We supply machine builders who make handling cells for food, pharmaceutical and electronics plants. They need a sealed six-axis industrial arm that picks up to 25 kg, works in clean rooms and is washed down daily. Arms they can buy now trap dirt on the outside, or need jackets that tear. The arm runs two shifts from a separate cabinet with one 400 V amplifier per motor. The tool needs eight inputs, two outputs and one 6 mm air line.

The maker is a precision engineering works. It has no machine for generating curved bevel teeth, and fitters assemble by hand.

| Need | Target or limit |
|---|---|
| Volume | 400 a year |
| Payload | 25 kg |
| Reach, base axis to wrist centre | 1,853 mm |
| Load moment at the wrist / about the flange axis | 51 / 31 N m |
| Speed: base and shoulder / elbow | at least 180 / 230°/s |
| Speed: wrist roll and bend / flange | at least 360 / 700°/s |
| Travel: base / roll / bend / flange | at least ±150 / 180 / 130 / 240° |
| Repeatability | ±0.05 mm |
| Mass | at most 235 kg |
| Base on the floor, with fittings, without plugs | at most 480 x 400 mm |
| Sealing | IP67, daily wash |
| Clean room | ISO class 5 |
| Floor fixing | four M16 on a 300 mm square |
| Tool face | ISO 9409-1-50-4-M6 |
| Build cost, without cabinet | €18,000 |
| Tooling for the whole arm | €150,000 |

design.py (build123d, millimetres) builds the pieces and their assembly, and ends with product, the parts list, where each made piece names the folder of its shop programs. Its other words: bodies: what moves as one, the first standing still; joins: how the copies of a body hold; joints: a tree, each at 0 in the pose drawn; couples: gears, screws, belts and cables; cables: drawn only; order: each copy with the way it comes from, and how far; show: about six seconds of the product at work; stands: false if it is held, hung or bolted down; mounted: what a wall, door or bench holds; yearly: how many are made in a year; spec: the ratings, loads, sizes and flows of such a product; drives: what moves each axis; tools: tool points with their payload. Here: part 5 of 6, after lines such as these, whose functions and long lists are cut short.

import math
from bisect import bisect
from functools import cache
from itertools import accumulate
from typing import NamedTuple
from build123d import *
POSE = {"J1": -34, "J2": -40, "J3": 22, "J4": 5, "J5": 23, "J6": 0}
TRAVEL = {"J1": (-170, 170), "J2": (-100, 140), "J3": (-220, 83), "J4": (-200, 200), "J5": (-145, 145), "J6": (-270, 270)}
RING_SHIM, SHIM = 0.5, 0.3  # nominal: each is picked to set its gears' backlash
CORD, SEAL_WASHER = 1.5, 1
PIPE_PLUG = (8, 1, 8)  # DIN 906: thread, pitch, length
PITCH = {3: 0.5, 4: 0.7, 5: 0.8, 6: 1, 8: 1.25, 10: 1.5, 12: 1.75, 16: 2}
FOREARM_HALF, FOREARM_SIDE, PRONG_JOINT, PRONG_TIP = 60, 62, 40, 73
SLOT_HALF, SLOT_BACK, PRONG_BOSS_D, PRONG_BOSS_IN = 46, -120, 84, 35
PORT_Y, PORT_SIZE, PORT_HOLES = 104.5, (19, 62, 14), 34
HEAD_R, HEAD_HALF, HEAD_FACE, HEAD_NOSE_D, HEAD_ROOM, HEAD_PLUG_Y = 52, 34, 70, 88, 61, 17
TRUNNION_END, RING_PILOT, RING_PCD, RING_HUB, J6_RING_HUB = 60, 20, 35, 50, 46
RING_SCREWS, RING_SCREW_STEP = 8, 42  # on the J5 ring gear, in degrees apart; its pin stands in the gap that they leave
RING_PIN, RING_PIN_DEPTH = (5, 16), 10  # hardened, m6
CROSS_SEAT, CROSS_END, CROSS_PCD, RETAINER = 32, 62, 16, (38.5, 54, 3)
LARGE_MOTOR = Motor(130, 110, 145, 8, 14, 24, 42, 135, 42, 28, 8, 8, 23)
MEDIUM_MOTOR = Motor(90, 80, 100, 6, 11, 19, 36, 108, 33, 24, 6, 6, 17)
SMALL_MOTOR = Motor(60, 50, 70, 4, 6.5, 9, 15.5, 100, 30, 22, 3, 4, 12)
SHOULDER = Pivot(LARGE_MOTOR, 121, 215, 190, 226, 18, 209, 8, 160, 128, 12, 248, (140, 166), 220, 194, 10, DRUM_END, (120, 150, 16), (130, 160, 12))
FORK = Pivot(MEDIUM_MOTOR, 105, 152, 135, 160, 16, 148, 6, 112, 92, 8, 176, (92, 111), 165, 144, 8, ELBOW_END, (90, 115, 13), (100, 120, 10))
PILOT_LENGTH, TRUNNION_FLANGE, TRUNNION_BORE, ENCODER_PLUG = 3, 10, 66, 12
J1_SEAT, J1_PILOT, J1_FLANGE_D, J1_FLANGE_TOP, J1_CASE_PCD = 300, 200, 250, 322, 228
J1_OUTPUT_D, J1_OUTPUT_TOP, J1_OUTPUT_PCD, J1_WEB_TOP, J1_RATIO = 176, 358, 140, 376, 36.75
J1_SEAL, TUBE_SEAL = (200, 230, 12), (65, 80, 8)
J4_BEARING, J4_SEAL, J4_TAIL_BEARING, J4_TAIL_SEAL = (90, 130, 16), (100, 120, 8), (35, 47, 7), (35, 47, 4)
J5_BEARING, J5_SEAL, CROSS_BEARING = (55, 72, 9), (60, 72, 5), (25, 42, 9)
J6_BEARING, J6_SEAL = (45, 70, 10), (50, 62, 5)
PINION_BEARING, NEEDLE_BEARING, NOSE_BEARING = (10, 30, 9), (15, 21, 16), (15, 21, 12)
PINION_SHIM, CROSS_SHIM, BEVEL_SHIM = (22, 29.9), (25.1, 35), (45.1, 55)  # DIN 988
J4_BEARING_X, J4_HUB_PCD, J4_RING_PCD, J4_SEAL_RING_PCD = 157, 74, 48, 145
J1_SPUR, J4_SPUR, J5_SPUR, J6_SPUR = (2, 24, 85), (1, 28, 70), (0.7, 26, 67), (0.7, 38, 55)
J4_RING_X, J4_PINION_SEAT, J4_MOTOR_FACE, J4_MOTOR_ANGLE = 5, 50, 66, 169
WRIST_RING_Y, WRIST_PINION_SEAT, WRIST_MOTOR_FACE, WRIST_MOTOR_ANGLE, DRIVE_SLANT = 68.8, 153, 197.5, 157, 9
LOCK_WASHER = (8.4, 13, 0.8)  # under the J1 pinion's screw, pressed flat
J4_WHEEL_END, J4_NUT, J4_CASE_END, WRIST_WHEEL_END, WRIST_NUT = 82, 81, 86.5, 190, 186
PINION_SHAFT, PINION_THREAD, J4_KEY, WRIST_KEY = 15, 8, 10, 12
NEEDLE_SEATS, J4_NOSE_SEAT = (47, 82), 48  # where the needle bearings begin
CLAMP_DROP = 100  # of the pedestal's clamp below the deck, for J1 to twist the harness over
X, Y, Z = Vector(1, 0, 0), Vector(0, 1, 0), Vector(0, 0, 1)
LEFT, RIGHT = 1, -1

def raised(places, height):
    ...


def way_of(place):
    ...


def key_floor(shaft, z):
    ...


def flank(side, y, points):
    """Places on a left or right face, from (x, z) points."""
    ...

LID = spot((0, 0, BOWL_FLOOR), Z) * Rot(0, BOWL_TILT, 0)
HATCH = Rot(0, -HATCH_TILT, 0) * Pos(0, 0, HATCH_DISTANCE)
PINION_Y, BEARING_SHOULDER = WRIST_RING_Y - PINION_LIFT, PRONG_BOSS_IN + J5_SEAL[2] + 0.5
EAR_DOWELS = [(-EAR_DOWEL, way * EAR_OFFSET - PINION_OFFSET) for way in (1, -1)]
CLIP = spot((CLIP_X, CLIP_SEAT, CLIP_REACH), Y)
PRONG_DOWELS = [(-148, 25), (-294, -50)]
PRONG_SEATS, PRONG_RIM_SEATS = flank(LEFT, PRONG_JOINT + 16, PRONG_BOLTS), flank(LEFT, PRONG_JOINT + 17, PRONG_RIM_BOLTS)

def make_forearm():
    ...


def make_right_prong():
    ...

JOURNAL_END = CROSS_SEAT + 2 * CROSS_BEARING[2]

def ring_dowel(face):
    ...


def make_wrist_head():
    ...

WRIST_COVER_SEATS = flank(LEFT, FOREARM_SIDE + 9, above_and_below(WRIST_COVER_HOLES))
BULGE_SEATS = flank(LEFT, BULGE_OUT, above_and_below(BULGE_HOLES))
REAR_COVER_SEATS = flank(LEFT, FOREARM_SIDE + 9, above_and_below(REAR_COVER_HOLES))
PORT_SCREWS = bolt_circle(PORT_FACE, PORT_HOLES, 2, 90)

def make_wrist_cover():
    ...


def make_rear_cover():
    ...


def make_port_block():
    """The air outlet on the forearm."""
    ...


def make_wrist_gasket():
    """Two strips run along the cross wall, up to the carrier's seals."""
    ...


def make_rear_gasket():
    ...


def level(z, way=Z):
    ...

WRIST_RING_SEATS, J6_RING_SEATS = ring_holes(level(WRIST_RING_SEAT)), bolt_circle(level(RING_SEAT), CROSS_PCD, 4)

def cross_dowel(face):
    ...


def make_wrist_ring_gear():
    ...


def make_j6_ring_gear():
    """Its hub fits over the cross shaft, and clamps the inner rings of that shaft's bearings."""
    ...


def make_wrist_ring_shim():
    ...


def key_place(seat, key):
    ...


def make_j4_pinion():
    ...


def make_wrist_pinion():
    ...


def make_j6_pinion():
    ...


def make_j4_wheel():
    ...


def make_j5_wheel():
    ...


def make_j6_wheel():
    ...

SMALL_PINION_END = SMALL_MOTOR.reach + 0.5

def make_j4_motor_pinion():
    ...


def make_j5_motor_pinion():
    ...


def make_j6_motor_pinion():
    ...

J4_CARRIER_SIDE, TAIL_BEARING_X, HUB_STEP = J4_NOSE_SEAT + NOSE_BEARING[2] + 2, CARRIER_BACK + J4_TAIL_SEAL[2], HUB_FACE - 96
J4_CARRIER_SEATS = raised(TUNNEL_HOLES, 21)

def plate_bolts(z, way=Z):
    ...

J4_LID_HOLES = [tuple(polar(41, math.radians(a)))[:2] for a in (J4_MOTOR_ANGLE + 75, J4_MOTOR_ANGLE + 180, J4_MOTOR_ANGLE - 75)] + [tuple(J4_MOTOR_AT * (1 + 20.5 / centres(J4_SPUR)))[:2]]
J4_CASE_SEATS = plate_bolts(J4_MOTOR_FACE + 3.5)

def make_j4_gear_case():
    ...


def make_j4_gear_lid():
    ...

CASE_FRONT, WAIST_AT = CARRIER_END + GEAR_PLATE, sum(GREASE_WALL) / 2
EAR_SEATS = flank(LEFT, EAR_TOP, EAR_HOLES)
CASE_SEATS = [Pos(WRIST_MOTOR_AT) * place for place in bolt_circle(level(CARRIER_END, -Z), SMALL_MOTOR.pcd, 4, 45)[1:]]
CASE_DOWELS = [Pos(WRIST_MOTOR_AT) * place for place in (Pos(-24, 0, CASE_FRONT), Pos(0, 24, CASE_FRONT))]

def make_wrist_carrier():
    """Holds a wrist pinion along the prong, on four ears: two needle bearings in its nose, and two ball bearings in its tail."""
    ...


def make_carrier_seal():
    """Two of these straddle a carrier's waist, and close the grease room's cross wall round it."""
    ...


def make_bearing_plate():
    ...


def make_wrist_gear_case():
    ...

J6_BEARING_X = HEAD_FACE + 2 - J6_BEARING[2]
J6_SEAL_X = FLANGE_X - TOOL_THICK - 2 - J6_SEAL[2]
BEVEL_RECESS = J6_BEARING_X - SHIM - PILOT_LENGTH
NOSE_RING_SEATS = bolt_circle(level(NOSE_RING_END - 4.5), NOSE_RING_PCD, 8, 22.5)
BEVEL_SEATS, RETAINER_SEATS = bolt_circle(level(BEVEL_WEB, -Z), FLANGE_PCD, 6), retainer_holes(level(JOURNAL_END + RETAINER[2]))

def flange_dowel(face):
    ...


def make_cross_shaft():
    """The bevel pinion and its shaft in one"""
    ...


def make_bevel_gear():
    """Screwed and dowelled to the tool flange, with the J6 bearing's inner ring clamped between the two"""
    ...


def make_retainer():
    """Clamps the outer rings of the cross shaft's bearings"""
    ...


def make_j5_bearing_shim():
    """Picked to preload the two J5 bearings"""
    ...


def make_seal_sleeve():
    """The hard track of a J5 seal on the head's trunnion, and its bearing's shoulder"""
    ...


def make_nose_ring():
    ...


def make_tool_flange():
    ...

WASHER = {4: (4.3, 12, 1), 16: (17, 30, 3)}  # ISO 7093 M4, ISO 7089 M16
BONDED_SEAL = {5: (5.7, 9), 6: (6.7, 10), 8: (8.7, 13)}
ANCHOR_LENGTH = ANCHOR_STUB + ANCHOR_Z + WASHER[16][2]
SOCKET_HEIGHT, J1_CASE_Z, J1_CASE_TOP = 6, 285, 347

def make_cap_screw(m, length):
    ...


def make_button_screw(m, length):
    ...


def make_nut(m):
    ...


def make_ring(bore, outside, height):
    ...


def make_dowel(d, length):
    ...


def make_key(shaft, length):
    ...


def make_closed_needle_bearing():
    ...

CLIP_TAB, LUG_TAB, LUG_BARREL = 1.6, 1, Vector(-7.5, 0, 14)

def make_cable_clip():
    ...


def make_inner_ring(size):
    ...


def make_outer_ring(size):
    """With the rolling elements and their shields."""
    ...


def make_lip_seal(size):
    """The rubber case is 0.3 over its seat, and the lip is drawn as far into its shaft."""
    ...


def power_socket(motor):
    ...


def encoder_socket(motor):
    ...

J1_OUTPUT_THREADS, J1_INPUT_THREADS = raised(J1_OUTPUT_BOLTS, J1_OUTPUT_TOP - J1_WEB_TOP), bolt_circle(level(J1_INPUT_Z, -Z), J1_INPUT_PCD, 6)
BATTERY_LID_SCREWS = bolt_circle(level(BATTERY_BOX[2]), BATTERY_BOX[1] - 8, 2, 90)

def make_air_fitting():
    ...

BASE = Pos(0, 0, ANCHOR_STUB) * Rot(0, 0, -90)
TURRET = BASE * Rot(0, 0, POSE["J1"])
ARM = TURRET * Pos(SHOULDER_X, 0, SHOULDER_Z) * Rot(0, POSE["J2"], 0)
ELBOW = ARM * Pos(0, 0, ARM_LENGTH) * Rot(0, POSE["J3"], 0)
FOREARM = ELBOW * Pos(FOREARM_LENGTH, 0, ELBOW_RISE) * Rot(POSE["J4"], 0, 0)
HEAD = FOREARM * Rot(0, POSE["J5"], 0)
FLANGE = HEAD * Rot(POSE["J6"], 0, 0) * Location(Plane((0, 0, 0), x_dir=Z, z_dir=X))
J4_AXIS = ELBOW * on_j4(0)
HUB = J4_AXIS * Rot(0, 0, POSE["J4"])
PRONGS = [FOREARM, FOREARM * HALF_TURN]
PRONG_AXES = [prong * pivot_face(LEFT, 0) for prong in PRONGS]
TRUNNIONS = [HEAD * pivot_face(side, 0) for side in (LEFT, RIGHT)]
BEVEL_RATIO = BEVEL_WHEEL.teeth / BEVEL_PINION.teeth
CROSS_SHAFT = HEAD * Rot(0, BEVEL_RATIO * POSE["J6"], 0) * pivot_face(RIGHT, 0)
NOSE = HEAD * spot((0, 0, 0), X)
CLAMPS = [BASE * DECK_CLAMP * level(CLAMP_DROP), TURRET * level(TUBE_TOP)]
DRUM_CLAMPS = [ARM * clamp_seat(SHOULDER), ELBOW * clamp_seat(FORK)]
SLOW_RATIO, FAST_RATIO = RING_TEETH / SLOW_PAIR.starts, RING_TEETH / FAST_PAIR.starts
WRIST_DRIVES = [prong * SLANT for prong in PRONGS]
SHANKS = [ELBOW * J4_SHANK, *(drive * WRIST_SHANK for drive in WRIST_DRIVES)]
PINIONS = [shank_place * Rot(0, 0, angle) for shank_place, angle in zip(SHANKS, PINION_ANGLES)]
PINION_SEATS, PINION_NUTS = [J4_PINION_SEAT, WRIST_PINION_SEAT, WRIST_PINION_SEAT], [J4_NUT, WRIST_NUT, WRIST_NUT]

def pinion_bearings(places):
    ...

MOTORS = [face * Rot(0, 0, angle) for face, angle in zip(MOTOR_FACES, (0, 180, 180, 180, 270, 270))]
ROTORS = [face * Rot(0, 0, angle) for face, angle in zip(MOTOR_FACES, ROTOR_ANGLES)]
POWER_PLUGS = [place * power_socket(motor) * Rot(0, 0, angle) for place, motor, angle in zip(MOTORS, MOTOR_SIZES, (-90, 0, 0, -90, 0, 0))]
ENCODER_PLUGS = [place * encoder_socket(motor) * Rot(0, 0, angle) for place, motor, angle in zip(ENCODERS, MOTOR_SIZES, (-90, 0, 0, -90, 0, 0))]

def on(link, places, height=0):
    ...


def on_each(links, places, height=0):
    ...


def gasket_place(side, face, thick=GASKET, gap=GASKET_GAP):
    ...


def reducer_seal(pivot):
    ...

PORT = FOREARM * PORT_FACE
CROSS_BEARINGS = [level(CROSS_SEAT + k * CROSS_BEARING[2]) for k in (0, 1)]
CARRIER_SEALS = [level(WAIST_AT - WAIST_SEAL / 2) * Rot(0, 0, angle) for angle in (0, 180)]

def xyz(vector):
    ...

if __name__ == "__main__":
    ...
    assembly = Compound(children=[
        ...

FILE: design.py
        *[place * make_cap_screw(5, 30) for place in on(ELBOW, J4_CARRIER_SEATS)],  # J4 carrier screw
        HUB * level(TAIL_BEARING_X) * make_inner_ring(J4_TAIL_BEARING),  # Tail bearing inner ring-1
        J4_AXIS * level(TAIL_BEARING_X) * make_outer_ring(J4_TAIL_BEARING),  # Tail bearing outer ring-1
        J4_AXIS * level(TAIL_BEARING_X, -Z) * make_lip_seal(J4_TAIL_SEAL),  # Tail seal-1
        SHANKS[0] * level(-J4_NOSE_SEAT, -Z) * make_closed_needle_bearing(),  # J4 needle bearing-1
        SHANKS[0] * make_j4_gear_case(),  # J4 gear case-1
        *[place * make_cap_screw(3, 10) for place in on(SHANKS[0], J4_CASE_SEATS)],  # J4 gear case screw
        SHANKS[0] * level(J4_CASE_END) * make_j4_gear_lid(),  # J4 gear lid-1
        *[place * make_button_screw(3, 8) for place in on(SHANKS[0], [Pos(x, y, J4_CASE_END + 2) for x, y in J4_LID_HOLES])],  # J4 lid screw

        PINIONS[0] * make_j4_pinion(),  # J4 pinion-1
        PINIONS[1] * make_wrist_pinion(),  # Wrist pinion-1
        PINIONS[2] * make_j6_pinion(),  # J6 pinion-1
        *[place * make_inner_ring(PINION_BEARING) for place in pinion_bearings(PINIONS)],  # Pinion bearing inner ring
        *[place * make_outer_ring(PINION_BEARING) for place in pinion_bearings(SHANKS)],  # Pinion bearing outer ring
        *[place * level(seat - SHIM) * make_ring(*PINION_SHIM, SHIM) for place, seat in zip(SHANKS, PINION_SEATS)],  # Pinion shim
        PINIONS[0] * key_floor(PINION_BEARING[0], key_place(J4_PINION_SEAT, J4_KEY)) * make_key(PINION_BEARING[0], J4_KEY),  # J4 wheel key-1
        *[place * make_key(PINION_BEARING[0], WRIST_KEY) for place in on_each(PINIONS[1:], [key_floor(PINION_BEARING[0], key_place(WRIST_PINION_SEAT, WRIST_KEY))])],  # Wheel key
        PINIONS[0] * make_j4_wheel(),  # J4 wheel-1
        ROTORS[3] * make_j4_motor_pinion(),  # J4 motor pinion-1
        PINIONS[1] * make_j5_wheel(),  # J5 wheel-1
        ROTORS[4] * make_j5_motor_pinion(),  # J5 motor pinion-1
        PINIONS[2] * make_j6_wheel(),  # J6 wheel-1
        ROTORS[5] * make_j6_motor_pinion(),  # J6 motor pinion-1
        *[place * level(nut) * make_nut(PINION_THREAD) for place, nut in zip(PINIONS, PINION_NUTS)],  # Wheel nut
        *[place * make_ring(*WASHER[4]) for place in raised(ROTORS[3:], SMALL_PINION_END)],  # Motor pinion washer
        *[place * make_button_screw(4, 8) for place in raised(ROTORS[3:], SMALL_PINION_END + WASHER[4][2])],  # Motor pinion screw

        FOREARM * make_forearm(),  # Forearm-1
        PRONGS[1] * make_right_prong(),  # Right prong-1
        *[place * make_dowel(6, 16) for place in on(PRONGS[1], flank(LEFT, PRONG_JOINT - 8, PRONG_DOWELS))],  # Prong dowel
        *[place * make_cap_screw(6, 25) for place in on(PRONGS[1], PRONG_SEATS)],  # Prong screw
        *[place * make_cap_screw(5, 25) for place in on(PRONGS[1], PRONG_RIM_SEATS)],  # Prong rim screw
        *[place * make_wrist_carrier() for place in WRIST_DRIVES],  # Wrist carrier
        *[place * make_ring(*NEEDLE_BEARING) for place in on_each(SHANKS[1:], [level(seat) for seat in NEEDLE_SEATS])],  # Needle bearing
        *[place * make_carrier_seal() for place in on_each(SHANKS[1:], CARRIER_SEALS)],  # Carrier seal
        *[place * make_dowel(5, 12) for place in on_each(WRIST_DRIVES, flank(LEFT, FOREARM_SIDE - 7, EAR_DOWELS))],  # Carrier dowel
        *[place * make_cap_screw(5, 16) for place in on_each(WRIST_DRIVES, EAR_SEATS)],  # Wrist carrier screw
        *[place * make_bearing_plate() for place in SHANKS[1:]],  # Bearing plate
        *[place * make_cap_screw(3, 12) for place in on_each(SHANKS[1:], plate_bolts(CASE_FRONT))],  # Bearing plate screw
        *[place * make_dowel(4, 10) for place in on_each(SHANKS[1:], CASE_DOWELS, -5)],  # Case dowel
        *[place * make_wrist_gear_case() for place in SHANKS[1:]],  # Wrist gear case
        *[place * make_button_screw(4, 12) for place in on_each(SHANKS[1:], CASE_SEATS)],  # Gear case screw
        *[place * make_wrist_gasket() for place in on_each(PRONGS, [gasket_place(LEFT, FOREARM_SIDE)])],  # Wrist gasket
        *[place * make_wrist_cover() for place in PRONGS],  # Wrist cover
        *[place * make_cap_screw(4, 16) for place in on_each(PRONGS, WRIST_COVER_SEATS)],  # Wrist cover screw
        *[place * make_button_screw(4, 6) for place in on_each(PRONGS, BULGE_SEATS)],  # Cover pad screw
        FOREARM * CLIP * make_cable_clip(),  # Cable clip-1
        FOREARM * CLIP * level(CLIP_TAB) * make_cap_screw(5, 10),  # Clip screw-1
        FOREARM * gasket_place(LEFT, FOREARM_SIDE) * make_rear_gasket(),  # Rear gasket-1
        FOREARM * make_rear_cover(),  # Rear cover-1
        *[place * make_cap_screw(4, 16) for place in on(FOREARM, REAR_COVER_SEATS)],  # Rear cover screw
        PORT * make_port_block(),  # Port block-1
        *[place * make_cap_screw(4, 16) for place in on(FOREARM, PORT_SCREWS, PORT_SIZE[2] - 5)],  # Port screw
        PORT * level(0, -Z) * make_air_fitting(),  # Air fitting-1
        PORT * level(PORT_SIZE[2]) * make_ring(*BONDED_SEAL[5], SEAL_WASHER),  # Port seal-1
        PORT * level(PORT_SIZE[2] + SEAL_WASHER) * make_button_screw(5, 8),  # Port plug-1

        HEAD * make_wrist_head(),  # Wrist head-1
        *[place * make_inner_ring(J5_BEARING) for place in raised(TRUNNIONS, BEARING_SHOULDER)],  # J5 bearing inner ring
        *[place * make_outer_ring(J5_BEARING) for place in raised(PRONG_AXES, BEARING_SHOULDER)],  # J5 bearing outer ring
        *[place * make_seal_sleeve() for place in TRUNNIONS],  # Seal sleeve
        *[place * make_lip_seal(J5_SEAL) for place in on_each(PRONG_AXES, [level(PRONG_BOSS_IN + J5_SEAL[2], -Z)])],  # J5 seal
        *[place * make_j5_bearing_shim() for place in raised(PRONG_AXES, BEARING_SHOULDER + J5_BEARING[2])],  # J5 bearing shim
        TRUNNIONS[0] * level(TRUNNION_END) * make_wrist_ring_shim(),  # Wrist ring shim-1
        TRUNNIONS[0] * make_wrist_ring_gear(),  # Wrist ring gear-1
        *[place * make_cap_screw(6, 25) for place in on(TRUNNIONS[0], WRIST_RING_SEATS)],  # Wrist ring screw
        TRUNNIONS[0] * ring_dowel(level(TRUNNION_END - RING_PIN_DEPTH)) * make_dowel(*RING_PIN),  # Wrist ring dowel-1
        CROSS_SHAFT * make_cross_shaft(),  # Cross shaft-1
        *[place * make_inner_ring(CROSS_BEARING) for place in on(CROSS_SHAFT, CROSS_BEARINGS)],  # Cross bearing inner ring
        *[place * make_outer_ring(CROSS_BEARING) for place in on(TRUNNIONS[1], CROSS_BEARINGS)],  # Cross bearing outer ring
        TRUNNIONS[1] * level(JOURNAL_END) * make_retainer(),  # Retainer-1
        *[place * make_button_screw(3, 10) for place in on(TRUNNIONS[1], RETAINER_SEATS)],  # Retainer screw
        CROSS_SHAFT * level(JOURNAL_END) * make_ring(*CROSS_SHIM, RING_SHIM),  # J6 ring shim-1
        CROSS_SHAFT * make_j6_ring_gear(),  # J6 ring gear-1
        *[place * make_cap_screw(5, 20) for place in on(CROSS_SHAFT, J6_RING_SEATS)],  # J6 ring screw
        CROSS_SHAFT * cross_dowel(level(CROSS_END - 6.5)) * make_dowel(4, 12),  # J6 ring dowel-1
        FLANGE * make_bevel_gear(),  # Bevel gear-1
        FLANGE * level(J6_BEARING_X - SHIM) * make_ring(*BEVEL_SHIM, SHIM),  # Bevel shim-1
        *[place * make_cap_screw(5, 20) for place in on(FLANGE, BEVEL_SEATS)],  # Bevel screw
        FLANGE * flange_dowel(level(BEVEL_RECESS - 5)) * make_dowel(5, 12),  # Bevel dowel-1
        FLANGE * level(J6_BEARING_X) * make_inner_ring(J6_BEARING),  # J6 bearing inner ring-1
        NOSE * level(J6_BEARING_X) * make_outer_ring(J6_BEARING),  # J6 bearing outer ring-1
        NOSE * make_nose_ring(),  # Nose ring-1
        NOSE * level(J6_SEAL_X) * make_lip_seal(J6_SEAL),  # J6 seal-1
        *[place * make_cap_screw(4, 25) for place in on(NOSE, NOSE_RING_SEATS)],  # Nose ring screw
        FLANGE * make_tool_flange(),  # Tool flange-1
    ])


# ---------------------------------------------------------------- The product

CAST, ALLOY, SHEET, STAINLESS, FKM = "aluminium A356", "aluminium 6061-T6", "aluminium 5052-H32", "stainless steel 304", "rubber FKM"
GEAR_STEEL, SHAFT_STEEL, HARD_STAINLESS = "case-hardening steel 16MnCr5", "steel C45", "stainless steel 420"
STOP_STEEL, ACETAL = "alloy steel 42CrMo4", "acetal (POM)"
FOAM = "foam"  # closed-cell silicone sponge with a skin on both sides, of medium firmness
WHITE = "#efeae2 paint"
LARGE_SERVO = "AC servo motor 130 mm, 400 V 2.5 kW, 12 N m, 5000 rpm, with shaft seal, 90 V brake and absolute encoder"
MEDIUM_SERVO = "AC servo motor 90 mm, 400 V 1.3 kW, 5 N m, 5000 rpm, with shaft seal, 90 V brake and absolute encoder"
SMALL_SERVO = "AC servo motor 60 mm, 400 V 0.6 kW, 1.9 N m, 6000 rpm, with shaft seal, 90 V brake and absolute encoder"
J1_REDUCER = "hollow cycloidal reducer size 100, 36.75:1, with main bearings"
J2_REDUCER = "cycloidal reducer size 125, 121:1, with main bearings, greased and closed, case hard chromed"
J3_REDUCER = "cycloidal reducer size 42, 105:1, with main bearings, greased and closed, case hard chromed"


def point(link, *at):
    return xyz((link * Pos(*at)).position)


def way(link, vector):
    return xyz((link * Pos(vector)).position - link.position)


def copies(name, last, first=1):
    return [f"{name}-{k}" for k in range(first, last + 1)]


def threads(mouths, d, depth, pitch=None, male=False):
    return [{"male": male, "d": d, "pitch": pitch or PITCH[d], "from": point(mouth, 0, 0, 0), "to": point(mouth, 0, 0, -depth)} for mouth in mouths]


def shaft_thread(motor):
    return threads([level(motor.reach)], motor.end_screw, 2.2 * motor.end_screw)


def socket_thread(place, size):
    return threads(raised([place], SOCKET_HEIGHT), size, SOCKET_HEIGHT, 1, True)


def nut_thread(nut):
    return threads([level(nut + 4.8)], PINION_THREAD, 5.2, 1, True)


def made(folder, material, finish, planned=()):
    return {"folder": folder, "material": material, "finish": finish, **({"threads": planned} if planned else {})}


def standard(name, finish="blackened steel"):
    return {"bought": name, "finish": finish}


def washed(name):
    """A screw or nut that the wash reaches."""
    return {**standard(name), "material": "stainless steel 316"}


def unit(name, grams, finish, tapped_holes=()):
    return {"bought": name, "grams": grams, "finish": finish, **({"threads": tapped_holes} if tapped_holes else {})}


def bearing(kind, size, grams):
    return unit("{}, {} x {} x {}".format(kind, *size), grams, "steel")


def lip_seal(size):
    return {**unit("radial lip seal {} x {} x {} FKM".format(*size), round(size[0] * size[2] * (size[1] - size[0]) / 450), "brown rubber"), "material": FKM}


def o_ring(pilot):
    return {**unit(f"O-ring {pilot} x {CORD} FKM", round(pilot / 100, 1), "black rubber"), "material": FKM}


def bonded_seal(m):
    return unit("bonded sealing washer {} x {} x {}, stainless steel and FKM".format(*BONDED_SEAL[m], SEAL_WASHER), m / 20, "stainless steel")


def plug(size, rating, grams):
    return unit(f"keyed right-angle plug M{size}, {rating}", grams, "black plastic", threads([level(0, -Z)], size, SOCKET_HEIGHT + 0.5, 1))


PIECES = {
    # Pedestal
    "Pedestal": made("pedestal", CAST, WHITE),
    "Anchor washer": standard("ISO7089 M16", "stainless steel"),
    "Anchor bolt": unit("hexagon head anchor screw M16", 90, "blackened steel", threads([Pos()], 16, ANCHOR_LENGTH, male=True)),
    "Bottom gasket": made("bottom_gasket", FKM, "black rubber"),
    "Bottom plate": made("bottom_plate", STAINLESS, "stainless steel"),
    "Connector gasket": made("connector_gasket", FKM, "black rubber"),
    "Connector plate": made("connector_plate", STAINLESS, "stainless steel"),
    "Plate screw": washed("ISO7380 M5x12"),
    "Power connector": unit("modular heavy-duty connector 16B, 6 poles 690 V 40 A and 24 poles 500 V 16 A, bulkhead housing with flange gasket", 260, "grey paint"),
    "Signal connector": unit("heavy-duty connector 16B, 72 poles 250 V 10 A, bulkhead housing with flange gasket", 260, "grey paint"),
    "Battery box": unit("battery case for four C cells, with contacts and gaskets", 120, "black plastic", threads(BATTERY_LID_SCREWS, 4, 9)),
    "Panel screw": washed("ISO7380 M4x8"),
    "Cell": unit("alkaline cell LR14 1.5 V", 66, "nickel"),
    "Battery lid": unit("battery case lid", 25, "black plastic"),
    "Battery lid screw": washed("ISO7380 M4x10"),
    "Air inlet": unit("push-in bulkhead union for 6 mm tube, M12x1, with face seal", 20, "nickel", threads([Pos()], 12, 16, 1, True)),
    "Air inlet nut": standard("ISO4035 M12x1"),
    "Earth stud seal": bonded_seal(6),
    "Earth stud": washed("ISO4762 M6x20"),
    "Earth nut": washed("ISO4032 M6"),
    "Board spacer": unit("brass spacer 6 x 3.2 x 9", 2, "brass"),
    "Junction board": made("junction_board", "FR4", "green plastic"),
    "Board screw": standard("ISO7380 M3x16"),
    "Plug seal": bonded_seal(8),
    "Grease plug": washed("ISO7380 M8x10"),
    "Pipe plug": {**unit("taper pipe plug DIN 906 M8x1", 2, "stainless steel", threads([Pos()], PIPE_PLUG[0], PIPE_PLUG[2], PIPE_PLUG[1], True)), "material": "stainless steel 316"},
    "Leak test plug": washed("ISO7380 M8x10"),
    # Motors
    "Large stator": unit(LARGE_SERVO, 7300, "black paint"),
    "Large rotor": unit(LARGE_SERVO, 3300, "steel", shaft_thread(LARGE_MOTOR)),
    "Large brake": unit(LARGE_SERVO, 2000, "black paint", socket_thread(power_socket(LARGE_MOTOR), LARGE_MOTOR.plug)),
    "Large encoder": unit(LARGE_SERVO, 400, "red plastic", socket_thread(encoder_socket(LARGE_MOTOR), ENCODER_PLUG)),
    "Medium stator": unit(MEDIUM_SERVO, 3000, "black paint"),
    "Medium rotor": unit(MEDIUM_SERVO, 1300, "steel", shaft_thread(MEDIUM_MOTOR)),
    "Medium brake": unit(MEDIUM_SERVO, 900, "black paint", socket_thread(power_socket(MEDIUM_MOTOR), MEDIUM_MOTOR.plug)),
    "Medium encoder": unit(MEDIUM_SERVO, 200, "red plastic", socket_thread(encoder_socket(MEDIUM_MOTOR), ENCODER_PLUG)),
    "Small stator": unit(SMALL_SERVO, 1200, "black paint"),
    "Small rotor": unit(SMALL_SERVO, 400, "steel", shaft_thread(SMALL_MOTOR)),
    "Small brake": unit(SMALL_SERVO, 290, "black paint", socket_thread(power_socket(SMALL_MOTOR), SMALL_MOTOR.plug)),
    "Small encoder": unit(SMALL_SERVO, 80, "red plastic", socket_thread(encoder_socket(SMALL_MOTOR), ENCODER_PLUG)),
    "Large motor screw": standard("ISO4762 M8x25"),
    "Medium motor screw": standard("ISO4762 M6x20"),
    "Small motor screw": standard("ISO4762 M4x12"),
    "Large power plug": plug(LARGE_MOTOR.plug, "6 poles 630 V 30 A", 90),
    "Medium power plug": plug(MEDIUM_MOTOR.plug, "6 poles 630 V 20 A", 50),
    "Small power plug": plug(SMALL_MOTOR.plug, "6 poles 630 V 12 A", 25),
    "Encoder plug": plug(ENCODER_PLUG, "8 poles 30 V 2 A", 20),
    # J1 and turret
    "J1 pinion": made("j1_pinion", GEAR_STEEL, "steel"),
    "Pinion washer": made("pinion_washer", STAINLESS, "stainless steel"),
    "J1 pinion lock washer": unit("serrated conical lock washer for M8, {} x {} x {}, spring steel".format(*LOCK_WASHER), 0.5, "blackened steel"),
    "J1 pinion screw": standard("ISO7380 M8x16"),
    "Centre gear": made("centre_gear", GEAR_STEEL, "steel"),
    "Centre gear screw": standard("ISO4762 M6x20"),
    "J1 reducer case": unit(J1_REDUCER, 7000, "steel"),
    "J1 reducer output": unit(J1_REDUCER, 8900, "steel", threads(J1_OUTPUT_THREADS, 12, 20)),
    "J1 reducer input": unit(J1_REDUCER, 2100, "steel", threads(J1_INPUT_THREADS, 6, 11)),
    "J1 case screw": standard("ISO4762 M10x35"),
    "J1 O-ring": o_ring(J1_PILOT),
    "Tube seal": lip_seal(TUBE_SEAL),
    "Stop block": made("stop_block", STOP_STEEL, "blackened steel"),
    "Stop screw": standard("ISO4762 M10x40"),  # class 12.9
    "Stop gasket": made("stop_gasket", FKM, "black rubber"),
    "Stop blade": made("stop_blade", STOP_STEEL, WHITE),
    "Stop blade screw": washed("ISO4762 M12x40"),  # A4-80
    "Collar seal": {**unit("V-ring seal VL-325 FKM", 55, "black rubber"), "material": FKM},
    "Wear ring": made("wear_ring", STAINLESS, "stainless steel"),
    "Turret": made("turret", CAST, WHITE),
    "J1 seal": lip_seal(J1_SEAL),
    "J1 output screw": standard("ISO4762 M12x35"),
    "Cable tube": made("cable_tube", SHAFT_STEEL, "blackened steel"),
    "Tube screw": standard("ISO4762 M5x12"),
    "Clamp post": unit("hexagon spacer M5 x 100, male and female", 42, "zinc steel", threads([Pos()], 5, 6, male=True) + threads([level(CLAMP_DROP)], 5, 10)),
    "Cable clamp": made("cable_clamp", ALLOY, "aluminium"),
    "Cable bush": {**unit("slit cable grommet 54 mm with two shoulders, 13 holes and blanking pins, 50 Shore A", 34, "black rubber"), "material": "rubber NBR"},
    "Tube clamp screw": standard("ISO4762 M5x20"),
    "Clamp screw": standard("ISO4762 M5x12"),
    "Drum clamp": made("drum_clamp", ALLOY, "aluminium"),
    "Drum clamp screw": standard("ISO7380 M5x16"),
    "Jaw screw": standard("ISO4762 M4x20"),
    "Trunnion liner": made("trunnion_liner", ACETAL, "white plastic"),
    "Cable hood": made("cable_hood", ACETAL, "white plastic"),
    "Hood sleeve": {**unit("headed compression limiter for M5, steel sleeve 5.5 x 7 x 30", 4, "zinc steel"), "material": "steel"},
    "Hood screw": standard("ISO4762 M5x40"),
    "Earth lug": unit("ring terminal M5 for 4 mm2, bent 90 degrees, tinned copper", 2, "tin"),
    "Earth lug screw": standard("ISO4762 M5x10", "zinc steel"),
    "Lid gasket": made("lid_gasket", FKM, "black rubber"),
    "Turret lid": made("turret_lid", SHEET, WHITE),
    "Lid screw": washed("ISO7380 M5x16"),
    "Badge": made("badge", "acrylic", "#4a4644 plastic"),
    "Zero mark": made("zero_mark", SHEET, WHITE),
    "Zero mark screw": washed("ISO7380 M4x8"),
    "Left shoulder gasket": made("left_shoulder_gasket", FOAM, "black rubber"),
    "Left shoulder cover": made("left_shoulder_cover", CAST, WHITE),
    "Right shoulder gasket": made("right_shoulder_gasket", FKM, "black rubber"),
    "Right shoulder cover": made("right_shoulder_cover", CAST, WHITE),
    "Shoulder cover screw": washed("ISO4762 M6x20"),
    "Shoulder post screw": washed("ISO4762 M6x35"),
    # J2 and upper arm
    "Upper arm": made("upper_arm", CAST, WHITE),
    "J2 motor flange": made("j2_motor_flange", SHAFT_STEEL, "blackened steel"),
    "J2 flange screw": standard("ISO4762 M10x30"),
    "J2 reducer case": unit(J2_REDUCER, 5400, "chrome"),
    "J2 reducer carrier": unit(J2_REDUCER, 7900, "steel"),
    "J2 reducer input": unit(J2_REDUCER, 600, "steel"),
    "J2 case screw": standard("ISO4762 M8x30"),
    "J2 carrier screw": standard("ISO4762 M12x90"),
    "J2 draw screw": standard("ISO4762 M8x70"),
    "J2 reducer seal": lip_seal(reducer_seal(SHOULDER)),
    "J2 O-ring": o_ring(SHOULDER.pilot),
    "J2 trunnion": made("j2_trunnion", SHAFT_STEEL, "chrome"),
    "J2 trunnion screw": standard("ISO4762 M8x20"),
    "J2 bearing inner ring": bearing("sealed ball bearing 61824", SHOULDER.bearing, 189),
    "J2 bearing outer ring": bearing("sealed ball bearing 61824", SHOULDER.bearing, 351),
    "J2 trunnion seal": lip_seal(SHOULDER.seal),
    "Arm pad screw": washed("ISO7380 M6x8"),
    "Left fork gasket": made("left_fork_gasket", FOAM, "black rubber"),
    "Left fork cover": made("left_fork_cover", CAST, WHITE),
    "Left fork cover screw": washed("ISO4762 M6x35"),
    "Right fork gasket": made("right_fork_gasket", FOAM, "black rubber"),
    "Right fork cover": made("right_fork_cover", CAST, WHITE),
    "Right fork cover screw": washed("ISO4762 M6x20"),
    # J3 and elbow
    "Elbow housing": made("elbow_housing", CAST, WHITE),
    "J3 motor flange": made("j3_motor_flange", SHAFT_STEEL, "blackened steel"),
    "J3 flange screw": standard("ISO4762 M8x20"),
    "J3 reducer case": unit(J3_REDUCER, 2300, "chrome"),
    "J3 reducer carrier": unit(J3_REDUCER, 3500, "steel"),
    "J3 reducer input": unit(J3_REDUCER, 400, "steel"),
    "J3 case screw": standard("ISO4762 M6x25"),
    "J3 carrier screw": standard("ISO4762 M8x70"),
    "J3 draw screw": standard("ISO4762 M6x50"),
    "J3 reducer seal": lip_seal(reducer_seal(FORK)),
    "J3 O-ring": o_ring(FORK.pilot),
    "J3 trunnion": made("j3_trunnion", SHAFT_STEEL, "chrome"),
    "J3 trunnion screw": standard("ISO4762 M6x20"),
    "J3 bearing inner ring": bearing("sealed ball bearing 61818", FORK.bearing, 98),
    "J3 bearing outer ring": bearing("sealed ball bearing 61818", FORK.bearing, 182),
    "J3 trunnion seal": lip_seal(FORK.seal),
    "Hatch gasket": made("hatch_gasket", FOAM, "black rubber"),
    "Hatch cover": made("hatch_cover", CAST, WHITE),
    "Hatch screw": washed("ISO4762 M5x12"),
    "Tool socket": unit("sealed flange socket, 24 poles 24 V 2 A, with cap", 130, "black plastic"),
    "Socket screw": washed("ISO4762 M4x12"),
    # J4
    "J4 hub": made("j4_hub", SHAFT_STEEL, "chrome"),
    "Hub liner": {**unit("polyamide press-fit sleeve 25 x 28", 14, "white plastic"), "material": "PA12"},
    "J4 bearing inner ring": bearing("crossed roller bearing 9016", J4_BEARING, 262),
    "J4 bearing outer ring": bearing("crossed roller bearing 9016", J4_BEARING, 488),
    "Clamp ring": made("clamp_ring", SHAFT_STEEL, "blackened steel"),
    "Clamp ring screw": standard("ISO4762 M6x20"),
    "Hub screw": standard("ISO4762 M6x50"),
    "J4 O-ring": o_ring(J4_BEARING[1]),
    "Seal ring": made("seal_ring", ALLOY, WHITE),
    "J4 seal": lip_seal(J4_SEAL),
    "Seal ring screw": washed("ISO4762 M5x16"),
    "J4 ring shim": made("j4_ring_shim", STAINLESS, "stainless steel"),
    "J4 ring gear": made("j4_ring_gear", GEAR_STEEL, "steel"),
    "J4 ring screw": standard("ISO4762 M5x16 12.9"),  # tightened to 9 N m
    "J4 ring dowel": standard("ISO2338 5x12"),
    "J4 carrier": made("j4_carrier", ALLOY, "aluminium"),
    "J4 carrier screw": standard("ISO4762 M5x30"),
    "Tail bearing inner ring": bearing("sealed ball bearing 61807", J4_TAIL_BEARING, 10),
    "Tail bearing outer ring": bearing("sealed ball bearing 61807", J4_TAIL_BEARING, 19),
    "Tail seal": lip_seal(J4_TAIL_SEAL),
    "J4 needle bearing": bearing("closed drawn cup needle bearing BK1512", NOSE_BEARING, 13),
    "J4 gear case": made("j4_gear_case", ALLOY, "aluminium"),
    "J4 gear case screw": standard("ISO4762 M3x10"),
    "J4 gear lid": made("j4_gear_lid", SHEET, "aluminium"),
    "J4 lid screw": standard("ISO7380 M3x8"),
    # Hypoid pinions and spur pairs of J4, J5 and J6
    "J4 pinion": made("j4_pinion", GEAR_STEEL, "steel", nut_thread(J4_NUT)),
    "Wrist pinion": made("wrist_pinion", GEAR_STEEL, "steel", nut_thread(WRIST_NUT)),
    "J6 pinion": made("j6_pinion", GEAR_STEEL, "steel", nut_thread(WRIST_NUT)),
    "Pinion bearing inner ring": bearing("angular contact ball bearing 7200 B", PINION_BEARING, 11),
    "Pinion bearing outer ring": bearing("angular contact ball bearing 7200 B", PINION_BEARING, 20),
    "Pinion shim": unit("shim ring DIN 988 22 x 30 x 0.3", 0.8, "steel"),
    "J4 wheel key": unit("parallel key DIN 6885 A 3 x 3 x 10", 0.7, "steel"),
    "Wheel key": unit("parallel key DIN 6885 A 3 x 3 x 12", 0.8, "steel"),
    "J4 wheel": made("j4_wheel", GEAR_STEEL, "steel"),
    "J4 motor pinion": made("j4_motor_pinion", GEAR_STEEL, "steel"),
    "J5 wheel": made("j5_wheel", GEAR_STEEL, "steel"),
    "J5 motor pinion": made("j5_motor_pinion", GEAR_STEEL, "steel"),
    "J6 wheel": made("j6_wheel", GEAR_STEEL, "steel"),
    "J6 motor pinion": made("j6_motor_pinion", GEAR_STEEL, "steel"),
    "Wheel nut": standard("ISO4035 M8x1"),
    "Motor pinion washer": unit("large washer ISO 7093 M4", 1, "zinc steel"),
    "Motor pinion screw": standard("ISO7380 M4x8"),
    # Forearm
    "Forearm": made("forearm", CAST, WHITE),
    "Right prong": made("right_prong", ALLOY, WHITE),
    "Prong dowel": standard("ISO2338 6x16"),
    "Prong screw": standard("ISO4762 M6x25"),
    "Prong rim screw": standard("ISO4762 M5x25"),
    "Wrist carrier": made("wrist_carrier", ALLOY, "aluminium"),
    "Needle bearing": bearing("drawn cup needle bearing HK1516", NEEDLE_BEARING, 15),
    "Carrier seal": made("carrier_seal", FKM, "black rubber"),
    "Carrier dowel": standard("ISO2338 5x12"),
    "Wrist carrier screw": standard("ISO4762 M5x16"),
    "Bearing plate": made("bearing_plate", ALLOY, "aluminium"),
    "Bearing plate screw": standard("ISO4762 M3x12"),
    "Case dowel": standard("ISO2338 4x10"),
    "Wrist gear case": made("wrist_gear_case", ALLOY, "aluminium"),
    "Gear case screw": standard("ISO7380 M4x12"),
    "Wrist gasket": made("wrist_gasket", FKM, "black rubber"),
    "Wrist cover": made("wrist_cover", CAST, WHITE),
    "Wrist cover screw": washed("ISO4762 M4x16"),
    "Cover pad screw": washed("ISO7380 M4x6"),
    "Cable clip": unit("rubber-lined pipe clip DIN 3016, 14 x 12", 10, "zinc steel"),
    "Clip screw": standard("ISO4762 M5x10"),
    "Rear gasket": made("rear_gasket", FKM, "black rubber"),
    "Rear cover": made("rear_cover", CAST, WHITE),
    "Rear cover screw": washed("ISO4762 M4x16"),
    "Port block": made("port_block", ALLOY, "black paint"),
    "Port screw": washed("ISO4762 M4x16"),
    "Air fitting": unit("push-in fitting M5 for 6 mm tube", 4, "nickel", threads([Pos()], 5, 4, male=True)),
    "Port seal": bonded_seal(5),
    "Port plug": washed("ISO7380 M5x8"),
    # Wrist head and flange
    "Wrist head": made("wrist_head", CAST, WHITE),
    "J5 bearing inner ring": bearing("angular contact ball bearing 71811", J5_BEARING, 28),
    "J5 bearing outer ring": bearing("angular contact ball bearing 71811", J5_BEARING, 52),
    "J5 bearing shim": made("j5_bearing_shim", STAINLESS, "stainless steel"),
    "Seal sleeve": made("seal_sleeve", HARD_STAINLESS, "stainless steel"),
    "J5 seal": lip_seal(J5_SEAL),
    "Wrist ring shim": made("wrist_ring_shim", STAINLESS, "stainless steel"),
    "Wrist ring gear": made("wrist_ring_gear", GEAR_STEEL, "steel"),
    "Wrist ring screw": standard("ISO4762 M6x25 12.9"),  # tightened to 15.5 N m
    "Wrist ring dowel": unit("hardened dowel pin ISO 8734 A {} m6 x {}".format(*RING_PIN), 2.4, "steel"),
    "Cross shaft": made("cross_shaft", GEAR_STEEL, "steel"),
    "Cross bearing inner ring": bearing("angular contact ball bearing 7905 A5, of a preloaded pair", CROSS_BEARING, 15),
    "Cross bearing outer ring": bearing("angular contact ball bearing 7905 A5, of a preloaded pair", CROSS_BEARING, 28),
    "Retainer": made("retainer", STAINLESS, "stainless steel"),
    "Retainer screw": standard("ISO7380 M3x10"),
    "J6 ring shim": unit("shim ring DIN 988 25 x 35 x 0.5", 2, "steel"),
    "J6 ring gear": made("j6_ring_gear", GEAR_STEEL, "steel"),
    "J6 ring screw": standard("ISO4762 M5x20 12.9"),  # tightened to 9 N m
    "J6 ring dowel": standard("ISO2338 4x12"),
    "Bevel gear": made("bevel_gear", GEAR_STEEL, "steel"),
    "Bevel shim": unit("shim ring DIN 988 45 x 55 x 0.3", 2, "steel"),
    "Bevel screw": standard("ISO4762 M5x20 12.9"),  # tightened to 9 N m
    "Bevel dowel": standard("ISO2338 5x12"),
    "J6 bearing inner ring": bearing("crossed roller bearing 4510", J6_BEARING, 52),
    "J6 bearing outer ring": bearing("crossed roller bearing 4510", J6_BEARING, 98),
    "Nose ring": made("nose_ring", HARD_STAINLESS, "blackened steel"),
    "J6 seal": lip_seal(J6_SEAL),
    "Nose ring screw": washed("ISO4762 M4x25"),
    "Tool flange": made("tool_flange", HARD_STAINLESS, "blackened steel"),
}

BODIES = {
    "base": ["Pedestal-1"],

    "turret": [*copies("Plug seal", 6, 5), *copies("Leak test plug", 2), "Pipe plug-1", "J1 reducer output-1", "Stop block-1", *copies("Stop screw", 2), "Wear ring-1", "Turret-1", "J1 seal-1",
        *copies("J1 output screw", 9), "Cable tube-1", *copies("Tube screw", 2), *copies("Cable clamp", 4, 3), "Cable bush-2", *copies("Tube clamp screw", 2), "Earth lug-1", "Earth lug screw-1",
        *copies("Jaw screw", 4, 3), "Trunnion liner-1", "Cable hood-1", *copies("Hood sleeve", 2), *copies("Hood screw", 2),
        "Lid gasket-1", "Turret lid-1", *copies("Lid screw", 6), "Badge-1", "Zero mark-1", *copies("Zero mark screw", 2), "Left shoulder gasket-1", "Left shoulder cover-1",
        "Right shoulder gasket-1", "Right shoulder cover-1", *copies("Shoulder cover screw", 15), *copies("Shoulder post screw", 2), "J2 reducer case-1", *copies("J2 case screw", 16),
        *copies("J2 O-ring", 2), "J2 trunnion-1", *copies("J2 trunnion screw", 8), "J2 bearing inner ring-1"],
    "upper arm": ["Plug seal-7", "Leak test plug-3", "Large stator-2", "Large brake-2", "Large encoder-2", *copies("Large motor screw", 8, 5), "Large power plug-2",
        *copies("Jaw screw", 6, 5), "Trunnion liner-2", "Cable hood-2", *copies("Hood sleeve", 4, 3), *copies("Hood screw", 4, 3),
        "Encoder plug-2", *copies("Drum clamp", 2), "Cable bush-3", *copies("Drum clamp screw", 2), "Upper arm-1", "J2 motor flange-1", *copies("J2 flange screw", 12),
        "J2 reducer carrier-1", *copies("J2 carrier screw", 8), "J2 reducer seal-1", "J2 bearing outer ring-1", "J2 trunnion seal-1",
        *copies("Arm pad screw", 2), "Left fork gasket-1", "Left fork cover-1", *copies("Left fork cover screw", 8), "Right fork gasket-1", "Right fork cover-1",
        *copies("Right fork cover screw", 7), "J3 reducer case-1", *copies("J3 case screw", 16), *copies("J3 O-ring", 2), "J3 trunnion-1",
        *copies("J3 trunnion screw", 8), "J3 bearing inner ring-1"],
    "elbow": ["Medium stator-1", "Medium brake-1", "Medium encoder-1", "Small stator-1", "Small brake-1", "Small encoder-1", *copies("Medium motor screw", 4),
        *copies("Small motor screw", 4), "Medium power plug-1", "Small power plug-1", *copies("Encoder plug", 4, 3), "Elbow housing-1", "J3 motor flange-1",
        *copies("J3 flange screw", 12), "J3 reducer carrier-1", *copies("J3 carrier screw", 8), "J3 reducer seal-1", "J3 bearing outer ring-1",
        *copies("Drum clamp", 4, 3), "Cable bush-4", *copies("Jaw screw", 8, 7), *copies("Drum clamp screw", 4, 3), *copies("Plug seal", 4, 3), *copies("Grease plug", 4, 3),
        "J3 trunnion seal-1", "Hatch gasket-1", "Hatch cover-1", *copies("Hatch screw", 8), "Tool socket-1", *copies("Socket screw", 4), "J4 bearing outer ring-1",
        "J4 O-ring-1", "Seal ring-1", "J4 seal-1", *copies("Seal ring screw", 8), "J4 carrier-1", *copies("J4 carrier screw", 4), "Tail bearing outer ring-1", "Tail seal-1",
        "J4 needle bearing-1", "J4 gear case-1", *copies("J4 gear case screw", 4), "J4 gear lid-1", *copies("J4 lid screw", 4),
        *copies("Pinion bearing outer ring", 2), "Pinion shim-1"],
    "forearm": [*copies("Small stator", 3, 2), *copies("Small brake", 3, 2), *copies("Small encoder", 3, 2), *copies("Small motor screw", 12, 5),
        *copies("Small power plug", 3, 2), *copies("Encoder plug", 6, 5), "J4 hub-1", "Hub liner-1", "J4 bearing inner ring-1", "Clamp ring-1", *copies("Clamp ring screw", 4),
        *copies("Hub screw", 8), "J4 ring shim-1", "J4 ring gear-1", *copies("J4 ring screw", 8), "J4 ring dowel-1", "Tail bearing inner ring-1",
        *copies("Pinion bearing outer ring", 6, 3), *copies("Pinion shim", 3, 2), "Forearm-1", "Right prong-1", *copies("Prong dowel", 2), *copies("Prong screw", 4),
        *copies("Prong rim screw", 4), *copies("Wrist carrier", 2), *copies("Needle bearing", 4), *copies("Carrier seal", 4), *copies("Carrier dowel", 4), *copies("Wrist carrier screw", 8),
        *copies("Bearing plate", 2), *copies("Bearing plate screw", 8), *copies("Case dowel", 4), *copies("Wrist gear case", 2), *copies("Gear case screw", 6),
        *copies("Wrist gasket", 2), *copies("Wrist cover", 2), *copies("Wrist cover screw", 24), *copies("Cover pad screw", 4), *copies("Pipe plug", 4, 2), "Cable clip-1", "Clip screw-1",
        "Rear gasket-1", "Rear cover-1", *copies("Rear cover screw", 6), "Port block-1", *copies("Port screw", 2), "Air fitting-1", "Port seal-1", "Port plug-1",
        *copies("J5 bearing outer ring", 2), *copies("J5 bearing shim", 2), *copies("J5 seal", 2)],
    "head": ["Plug seal-2", "Grease plug-2", "Wrist head-1", *copies("J5 bearing inner ring", 2), *copies("Seal sleeve", 2), "Wrist ring shim-1",
        "Wrist ring gear-1", *copies("Wrist ring screw", RING_SCREWS), "Wrist ring dowel-1", *copies("Cross bearing outer ring", 2), "Retainer-1", *copies("Retainer screw", 6),
        "J6 bearing outer ring-1", "Nose ring-1", "J6 seal-1", *copies("Nose ring screw", 8)],
    "flange": ["Bevel gear-1", "Bevel shim-1", *copies("Bevel screw", 6), "Bevel dowel-1", "J6 bearing inner ring-1", "Tool flange-1"],
    "J1 rotor": ["Large rotor-1", "J1 pinion-1", "Pinion washer-1", "J1 pinion lock washer-1", "J1 pinion screw-1"],
    "J2 rotor": ["Large rotor-2", "J2 reducer input-1", "J2 draw screw-1"],
    "J3 rotor": ["Medium rotor-1", "J3 reducer input-1", "J3 draw screw-1"],
    "J4 rotor": ["Small rotor-1", "J4 motor pinion-1", "Motor pinion washer-1", "Motor pinion screw-1"],
    "J5 rotor": ["Small rotor-2", "J5 motor pinion-1", "Motor pinion washer-2", "Motor pinion screw-2"],
    "J6 rotor": ["Small rotor-3", "J6 motor pinion-1", "Motor pinion washer-3", "Motor pinion screw-3"],
    "J1 input": ["Centre gear-1", *copies("Centre gear screw", 6), "J1 reducer input-1"],
    "J4 pinion": ["J4 pinion-1", *copies("Pinion bearing inner ring", 2), "J4 wheel key-1", "J4 wheel-1", "Wheel nut-1"],
    "J5 pinion": ["Wrist pinion-1", *copies("Pinion bearing inner ring", 4, 3), "Wheel key-1", "J5 wheel-1", "Wheel nut-2"],
    "J6 pinion": ["J6 pinion-1", *copies("Pinion bearing inner ring", 6, 5), "Wheel key-2", "J6 wheel-1", "Wheel nut-3"],
    "cross shaft": ["Cross shaft-1", *copies("Cross bearing inner ring", 2), "J6 ring shim-1", "J6 ring gear-1", *copies("J6 ring screw", 4), "J6 ring dowel-1"],
}


def hinge(name, carrier, body, place, axis=Z):
    travel = {"range": [end - POSE[name] for end in TRAVEL[name]]} if name in TRAVEL else {}
    return {"name": name, "type": "hinge", "on": carrier, "moves": body, "at": xyz(place.position), "axis": way(place, axis), **travel}


JOINTS = [
    hinge("J1", "base", "turret", TURRET * level(J1_SEAT)), hinge("J2", "turret", "upper arm", ARM, Y), hinge("J3", "upper arm", "elbow", ELBOW, Y),
    hinge("J4", "elbow", "forearm", J4_AXIS * level(J4_BEARING_X)), hinge("J5", "forearm", "head", HEAD, Y), hinge("J6", "head", "flange", FLANGE * level(HEAD_FACE)),
    hinge("J1 input", "base", "J1 input", BASE * level(J1_SEAT)), hinge("cross shaft", "head", "cross shaft", HEAD, Y),
    *(hinge(f"J{k} rotor", link, f"J{k} rotor", place) for k, link, place in zip(range(1, 7), ("base", "upper arm", "elbow", "elbow", "forearm", "forearm"), MOTORS)),
    *(hinge(f"J{k} pinion", link, f"J{k} pinion", place * level(seat)) for k, link, place, seat in zip((4, 5, 6), ("elbow", "forearm", "forearm"), SHANKS, PINION_SEATS)),
]


def couple(follows, drive, ratio, *between, **more):
    return {"follows": follows, "drive": drive, "ratio": ratio, "between": list(between), **more}


def step_up(spur):
    return spur[2] / spur[1]


COUPLES = [
    couple("J1 input", "J1", -J1_RATIO, "J1 reducer input-1", "J1 reducer output-1", unit=True),
    couple("J1 rotor", "J1 input", -step_up(J1_SPUR), "J1 pinion-1", "Centre gear-1"),
    couple("J2 rotor", "J2", 1 - SHOULDER.ratio, "J2 reducer input-1", "J2 reducer carrier-1", unit=True),
    couple("J3 rotor", "J3", 1 - FORK.ratio, "J3 reducer input-1", "J3 reducer carrier-1", unit=True),
    couple("J4 pinion", "J4", -SLOW_RATIO, "J4 pinion-1", "J4 ring gear-1"),
    couple("J4 rotor", "J4 pinion", -step_up(J4_SPUR), "J4 motor pinion-1", "J4 wheel-1"),
    couple("J5 pinion", "J5", -SLOW_RATIO, "Wrist pinion-1", "Wrist ring gear-1"),
    couple("J5 rotor", "J5 pinion", step_up(J5_SPUR), "J5 motor pinion-1", "J5 wheel-1"),
    couple("cross shaft", "J6", BEVEL_RATIO, "Cross shaft-1", "Bevel gear-1"),
    # The wrist is a differential: this pinion turns by 11.75 x (J5 + 1.9 x J6), and a couple follows one joint only
    couple("J6 pinion", "cross shaft", FAST_RATIO, "J6 pinion-1", "J6 ring gear-1"),
    couple("J6 rotor", "J6 pinion", step_up(J6_SPUR), "J6 motor pinion-1", "J6 wheel-1"),
]

# Rated torques are the motor's, times the ratio and the gearing's efficiency, within what the reducer bears; peaks are limited to what the gearing bears.
# The wrist's gearing counts as 65% efficient. J5 also takes the cross shaft's torque: 67 N m with both allowed moments at once.
WRIST_MOMENT, FLANGE_MOMENT = 51, 31
DRIVES = [
    {"joint": "J1", "by": ["Large stator-1", "Large rotor-1"], "rated": 980, "peak": 2450, "speed": 205, "brake": True},
    {"joint": "J2", "by": ["Large stator-2", "Large rotor-2"], "rated": 1220, "peak": 3060, "speed": 205, "brake": True},
    {"joint": "J3", "by": ["Medium stator-1", "Medium rotor-1"], "rated": 410, "peak": 1030, "speed": 260, "brake": True},
    {"joint": "J4", "by": ["Small stator-1", "Small rotor-1"], "rated": 70, "peak": 135, "speed": 415, "brake": True},
    {"joint": "J5", "by": ["Small stator-2", "Small rotor-2"], "rated": 74, "peak": 135, "speed": 415, "brake": True},
    {"joint": "J6", "by": ["Small stator-3", "Small rotor-3"], "rated": 39, "peak": 65, "speed": 880, "brake": True, "with": "J5"},
]


def pressed(piece, hosts):
    return [[f"{piece}-{k}", host, "press"] for k, host in enumerate(hosts, 1)]


def twice(names):
    return [name for name in names for _ in range(2)]


PRONG_COPIES, CLAMP_COPIES = ["Forearm-1", "Right prong-1"], copies("Cable clamp", 4) + copies("Drum clamp", 4)
# Every screw is set with a locking and sealing compound. The right prong, the J4 hub's face, the J4 carrier, the gear cases with their plates, lid and motors,
# the nose ring, the port block, the motor flanges, the J1 motor, the turret and the cable tube's flange are bedded in anaerobic flange sealant. Both are films, and are neither drawn nor listed as joins
JOINS = [
    *pressed("Tube seal", ["Pedestal-1"]), *pressed("Collar seal", ["Pedestal-1"]), *pressed("J1 seal", ["Turret-1"]),
    *([bush, half, "clamp"] for bush, half in zip(twice(copies("Cable bush", 4)), CLAMP_COPIES)),
    ["Badge-1", "Turret-1", "glue"], ["Wear ring-1", "Turret-1", "glue"],
    *(join for axis, drum in (("J2", "Upper arm-1"), ("J3", "Elbow housing-1")) for piece in ("reducer seal", "trunnion seal", "bearing outer ring") for join in pressed(f"{axis} {piece}", [drum])),
    *pressed("J4 seal", ["Seal ring-1"]), *pressed("J4 ring dowel", ["J4 hub-1"]), *pressed("Hub liner", ["J4 hub-1"]), *pressed("J4 needle bearing", ["J4 carrier-1"]),
    *pressed("Tail bearing outer ring", ["J4 carrier-1"]), *pressed("Tail seal", ["J4 carrier-1"]), *pressed("Seal sleeve", twice(["Wrist head-1"])),
    *pressed("Prong dowel", twice(["Forearm-1"])), *pressed("Carrier dowel", twice(PRONG_COPIES)), *pressed("Case dowel", twice(copies("Bearing plate", 2))),
    *pressed("Needle bearing", twice(copies("Wrist carrier", 2))),
    *pressed("J5 seal", PRONG_COPIES), *pressed("J5 bearing outer ring", PRONG_COPIES), *pressed("J5 bearing inner ring", twice(["Wrist head-1"])),
    *pressed("Wrist ring dowel", ["Wrist head-1"]), *pressed("J6 ring dowel", ["Cross shaft-1"]), *pressed("Cross bearing inner ring", twice(["Cross shaft-1"])),
    *pressed("Bevel dowel", ["Tool flange-1"]), *pressed("J6 seal", ["Nose ring-1"]),
]


def put(names, link=None, *moves):
    """A step of the assembly: the copies, and their way out, as straight moves in a link's frame."""
    step = {"put": [names] if isinstance(names, str) else names}
    if len(moves) > 1:
        step["path"] = [way(link, move) for move in moves]
    elif moves:
        step.update({"from": way(link, moves[0].normalized()), "travel": moves[0].length})
    return step


def group(name, steps_aside, link, *moves):
    return [{"group": name, "steps": steps_aside}, put("@" + name, link, *moves)]


def rings(name, k=1):
    return [f"{name} inner ring-{k}", f"{name} outer ring-{k}"]


MOTOR_COPIES = [("Large", 1), ("Large", 2), ("Medium", 1), ("Small", 1), ("Small", 2), ("Small", 3)]


def motor_step(axis):
    """A motor as it is sold."""
    size, k = MOTOR_COPIES[axis - 1]
    return put([f"{size} {part}-{k}" for part in ("stator", "rotor", "brake", "encoder")])


def lead_steps(axis, link, power=(), encoder=()):
    """The plugs of a motor's two leads; each leaves its socket, and then goes on in a link's frame."""
    size, k = MOTOR_COPIES[axis - 1]
    return [put(name, link, way_of(link.inverse() * place) * 9, *moves)
            for name, place, moves in ((f"{size} power plug-{k}", POWER_PLUGS[axis - 1], power), (f"Encoder plug-{axis}", ENCODER_PLUGS[axis - 1], encoder))]


def small_motor_steps(k):
    axis, face = k + 3, MOTORS[k + 2]
    steps_aside = [motor_step(axis), put(f"J{axis} motor pinion-1", face, Z * 30), put(f"Motor pinion washer-{k}", face, Z * 20), put(f"Motor pinion screw-{k}", face, Z * 20)]
    return [*group(f"J{axis} motor", steps_aside, face, -Z * 180), put(copies("Small motor screw", 4 * k, 4 * k - 3), face, -Z * 180)]


def wheel_steps(k, key):
    place = PINIONS[k - 1]
    return [put(key, place, X * 2, Z * 40), put(f"J{k + 3} wheel-1", place, Z * 40), put(f"Wheel nut-{k}", place, Z * 30)]


def clamp_steps(k, screws, travel):
    """A clamp is shut round its bush and the harness in the open, and then screwed to its seat."""
    place, pair = (CLAMPS + DRUM_CLAMPS)[k - 1], ((2 * k - 1, X), (2 * k, -X))
    steps_aside = [put(f"Cable bush-{k}"), *(put(CLAMP_COPIES[n - 1], place, side * 40) for n, side in pair), *(put(f"Jaw screw-{n}", place, side * 40) for n, side in pair)]
    return [*group(f"clamp {k}", steps_aside, place, Z * travel), put(screws, place, Z * travel)]


def drum_steps(axis, right, left, screws):
    """The motor on its flange, the seals and the support bearing go into a drum."""
    name = f"J{axis}"
    steps_aside = [motor_step(axis), put(f"{name} motor flange-1", right, Z * 60), put(screws, right, -Z * 230)]
    return [*group(f"{name} motor", steps_aside, right, Z * 280), put(copies(f"{name} flange screw", 12), right, Z * 90),
            put(f"{name} reducer seal-1", right, Z * 40), put(rings(f"{name} bearing"), left, Z * 50), put(f"{name} trunnion seal-1", left, Z * 30)]


def reducer_steps(axis, right):
    """The reducer goes through the right cheek into the drum, and its main bearings carry the link from then on."""
    name = f"J{axis}"
    return [put(f"{name} O-ring-1", right, Z * 40), put([f"{name} reducer {part}-1" for part in ("case", "carrier", "input")], right, Z * 110), put(copies(f"{name} case screw", 16), right, Z * 60),
            put(copies(f"{name} carrier screw", 8), right, Z * 110), put(f"{name} draw screw-1", right, Z * 100)]


def trunnion_steps(axis, left):
    name, k = f"J{axis}", axis - 1
    return [put(f"{name} O-ring-2", left, Z * 40), put(f"{name} trunnion-1", left, Z * 100), put(copies(f"{name} trunnion screw", 8), left, Z * 50),
            put(f"Trunnion liner-{k}", left, Z * 50), put(f"Cable hood-{k}", left, Z * 50), *(put(copies(f"Hood {part}", 2 * k, 2 * k - 1), left, Z * 60) for part in ("sleeve", "screw"))]


def prong_steps(k):
    prong = PRONGS[k - 1]
    return [put(f"J5 bearing shim-{k}", prong, -Y * 30), put(rings("J5 bearing", k), prong, -Y * 30), put(f"J5 seal-{k}", prong, -Y * 30), put(copies("Carrier dowel", 2 * k, 2 * k - 1), prong, Y * 30)]


def wrist_drive_steps(k, pinion, ring, screws):
    """The drive is built aside; its leads are plugged on at the window, and it goes in sideways before its ring gear."""
    place, prong = SHANKS[k], PRONGS[k - 1]
    steps_aside = [put(f"Wrist carrier-{k}"), put(f"Needle bearing-{2 * k}", place, -Z * 60), put(f"Needle bearing-{2 * k - 1}", place, -Z * 20), put(pinion, place, -Z * 170),
                   put(f"Pinion shim-{k + 1}", place, Z * 50), put(rings("Pinion bearing", 2 * k + 1), place, Z * 50), put(rings("Pinion bearing", 2 * k + 2), place, Z * 50),
                   put(f"Bearing plate-{k}", place, Z * 40), put(copies("Bearing plate screw", 4 * k, 4 * k - 3), place, Z * 40), put(copies("Case dowel", 2 * k, 2 * k - 1), place, Z * 30),
                   *wheel_steps(k + 1, f"Wheel key-{k}"), put(f"Wrist gear case-{k}", place, Z * 40), put(copies("Gear case screw", 3 * k, 3 * k - 2), place, -Z * 30), *small_motor_steps(k + 1),
                   put(f"Carrier seal-{2 * k - 1}", place, X * 30), put(f"Carrier seal-{2 * k}", place, -X * 30), *lead_steps(k + 4, place)]
    return [*group(f"J{k + 4} drive", steps_aside, prong, Y * 110), put(copies("Wrist carrier screw", 4 * k, 4 * k - 3), prong, Y * 40), put(f"{ring} dowel-1", prong, Y * 30),
            put(f"{ring} shim-1", prong, Y * 30), put(f"{ring} gear-1", prong, Y * 30), put(copies(f"{ring} screw", screws), prong, Y * 30)]


def cover_steps(gasket_copy, cover, screws, link, outward):
    return [put(gasket_copy, link, outward * 60), put(cover, link, outward * 60), put(screws, link, outward * 60)]


def plug_steps(name, seal, link, outward):
    return [put(seal, link, outward), put(name, link, outward)]


def anchor_steps(side, *numbers):
    return [put([f"Anchor {part}-{k}" for k in numbers], BASE, Z * 50, Y * side * 120) for part in ("washer", "bolt")]


# Covers, cells, the stop blade and the three wrist drives come out with the robot standing; the J2 plugs are reached once the J2 trunnion is drawn. The J1 motor and the board
# come out below, with the robot lifted by its transport pads. For the J2 or J3 motor, that link is slung and taken out of its fork.
OUT_OF_HATCH = way_of(HATCH) * 260
OVER_SILL = [-X * 24, Z * 19 - X * 3, Z * 6 - X * 12]  # the J4 drive is drawn off the hub's tail, lifted, and brought over the sill
ORDER = [
    # Pedestal and J1
    put("Pedestal-1"), put(copies("Clamp post", 2), BASE, -Z * 240), put("Tube seal-1", BASE, Z * 120),
    *plug_steps("Grease plug-1", "Plug seal-1", BASE, -X * 60), put("J1 O-ring-1", BASE, Z * 50),
    *group("J1 reducer", [put([f"J1 reducer {part}-1" for part in ("case", "output", "input")]), put("Centre gear-1", BASE, -Z * 30), put(copies("Centre gear screw", 6), BASE, -Z * 40)], BASE, Z * 120),
    put(copies("J1 case screw", 12), BASE, Z * 90),
    put("Collar seal-1", BASE, Z * 50),
    *group("J1 motor", [motor_step(1), put("J1 pinion-1", BASE, Z * 50), put("Pinion washer-1", BASE, Z * 20), put("J1 pinion lock washer-1", BASE, Z * 20),
                        put("J1 pinion screw-1", BASE, Z * 30)], BASE, -Z * 290),
    put(copies("Large motor screw", 4), BASE, -Z * 250),
    put(copies("Board spacer", 4), BASE, -Z * 240), put("Junction board-1", BASE, -Z * 240), put(copies("Board screw", 4), BASE, -Z * 240),
    *group("turret", [put("Turret-1"), put("J1 seal-1", TURRET, -Z * 30), put("Wear ring-1", TURRET, -Z * 30), put("Stop block-1", TURRET, -Z * 40),
                      put(copies("Stop screw", 2), TURRET, -Z * 60), put("Pipe plug-1", TURRET, -X * 30)], TURRET, Z * 80),
    put(copies("J1 output screw", 9), TURRET, Z * 200), put("Cable tube-1", TURRET, Z * 300), put(copies("Tube screw", 2), TURRET, Z * 160),
    *group("stop blade", [put("Stop blade-1"), put("Stop gasket-1", BASE, X * 90)], BASE, -X * 100), put(copies("Stop blade screw", 2), BASE, -X * 60),
    # The harness is laid from the pedestal upward as the arm grows. The slit bushes are laid round it at its marks, and each drum's clamp is shut with the cables straight at mid travel.
    *clamp_steps(1, copies("Clamp screw", 2), 140), *clamp_steps(2, copies("Tube clamp screw", 2), 160),
    *lead_steps(1, BASE, [-Z * 120], [-Z * 120]), put("Earth lug-1", TURRET, X * 2 + Z * 160), put("Earth lug screw-1", TURRET, Z * 160),
    *cover_steps("Lid gasket-1", "Turret lid-1", copies("Lid screw", 6), TURRET * LID, Z),
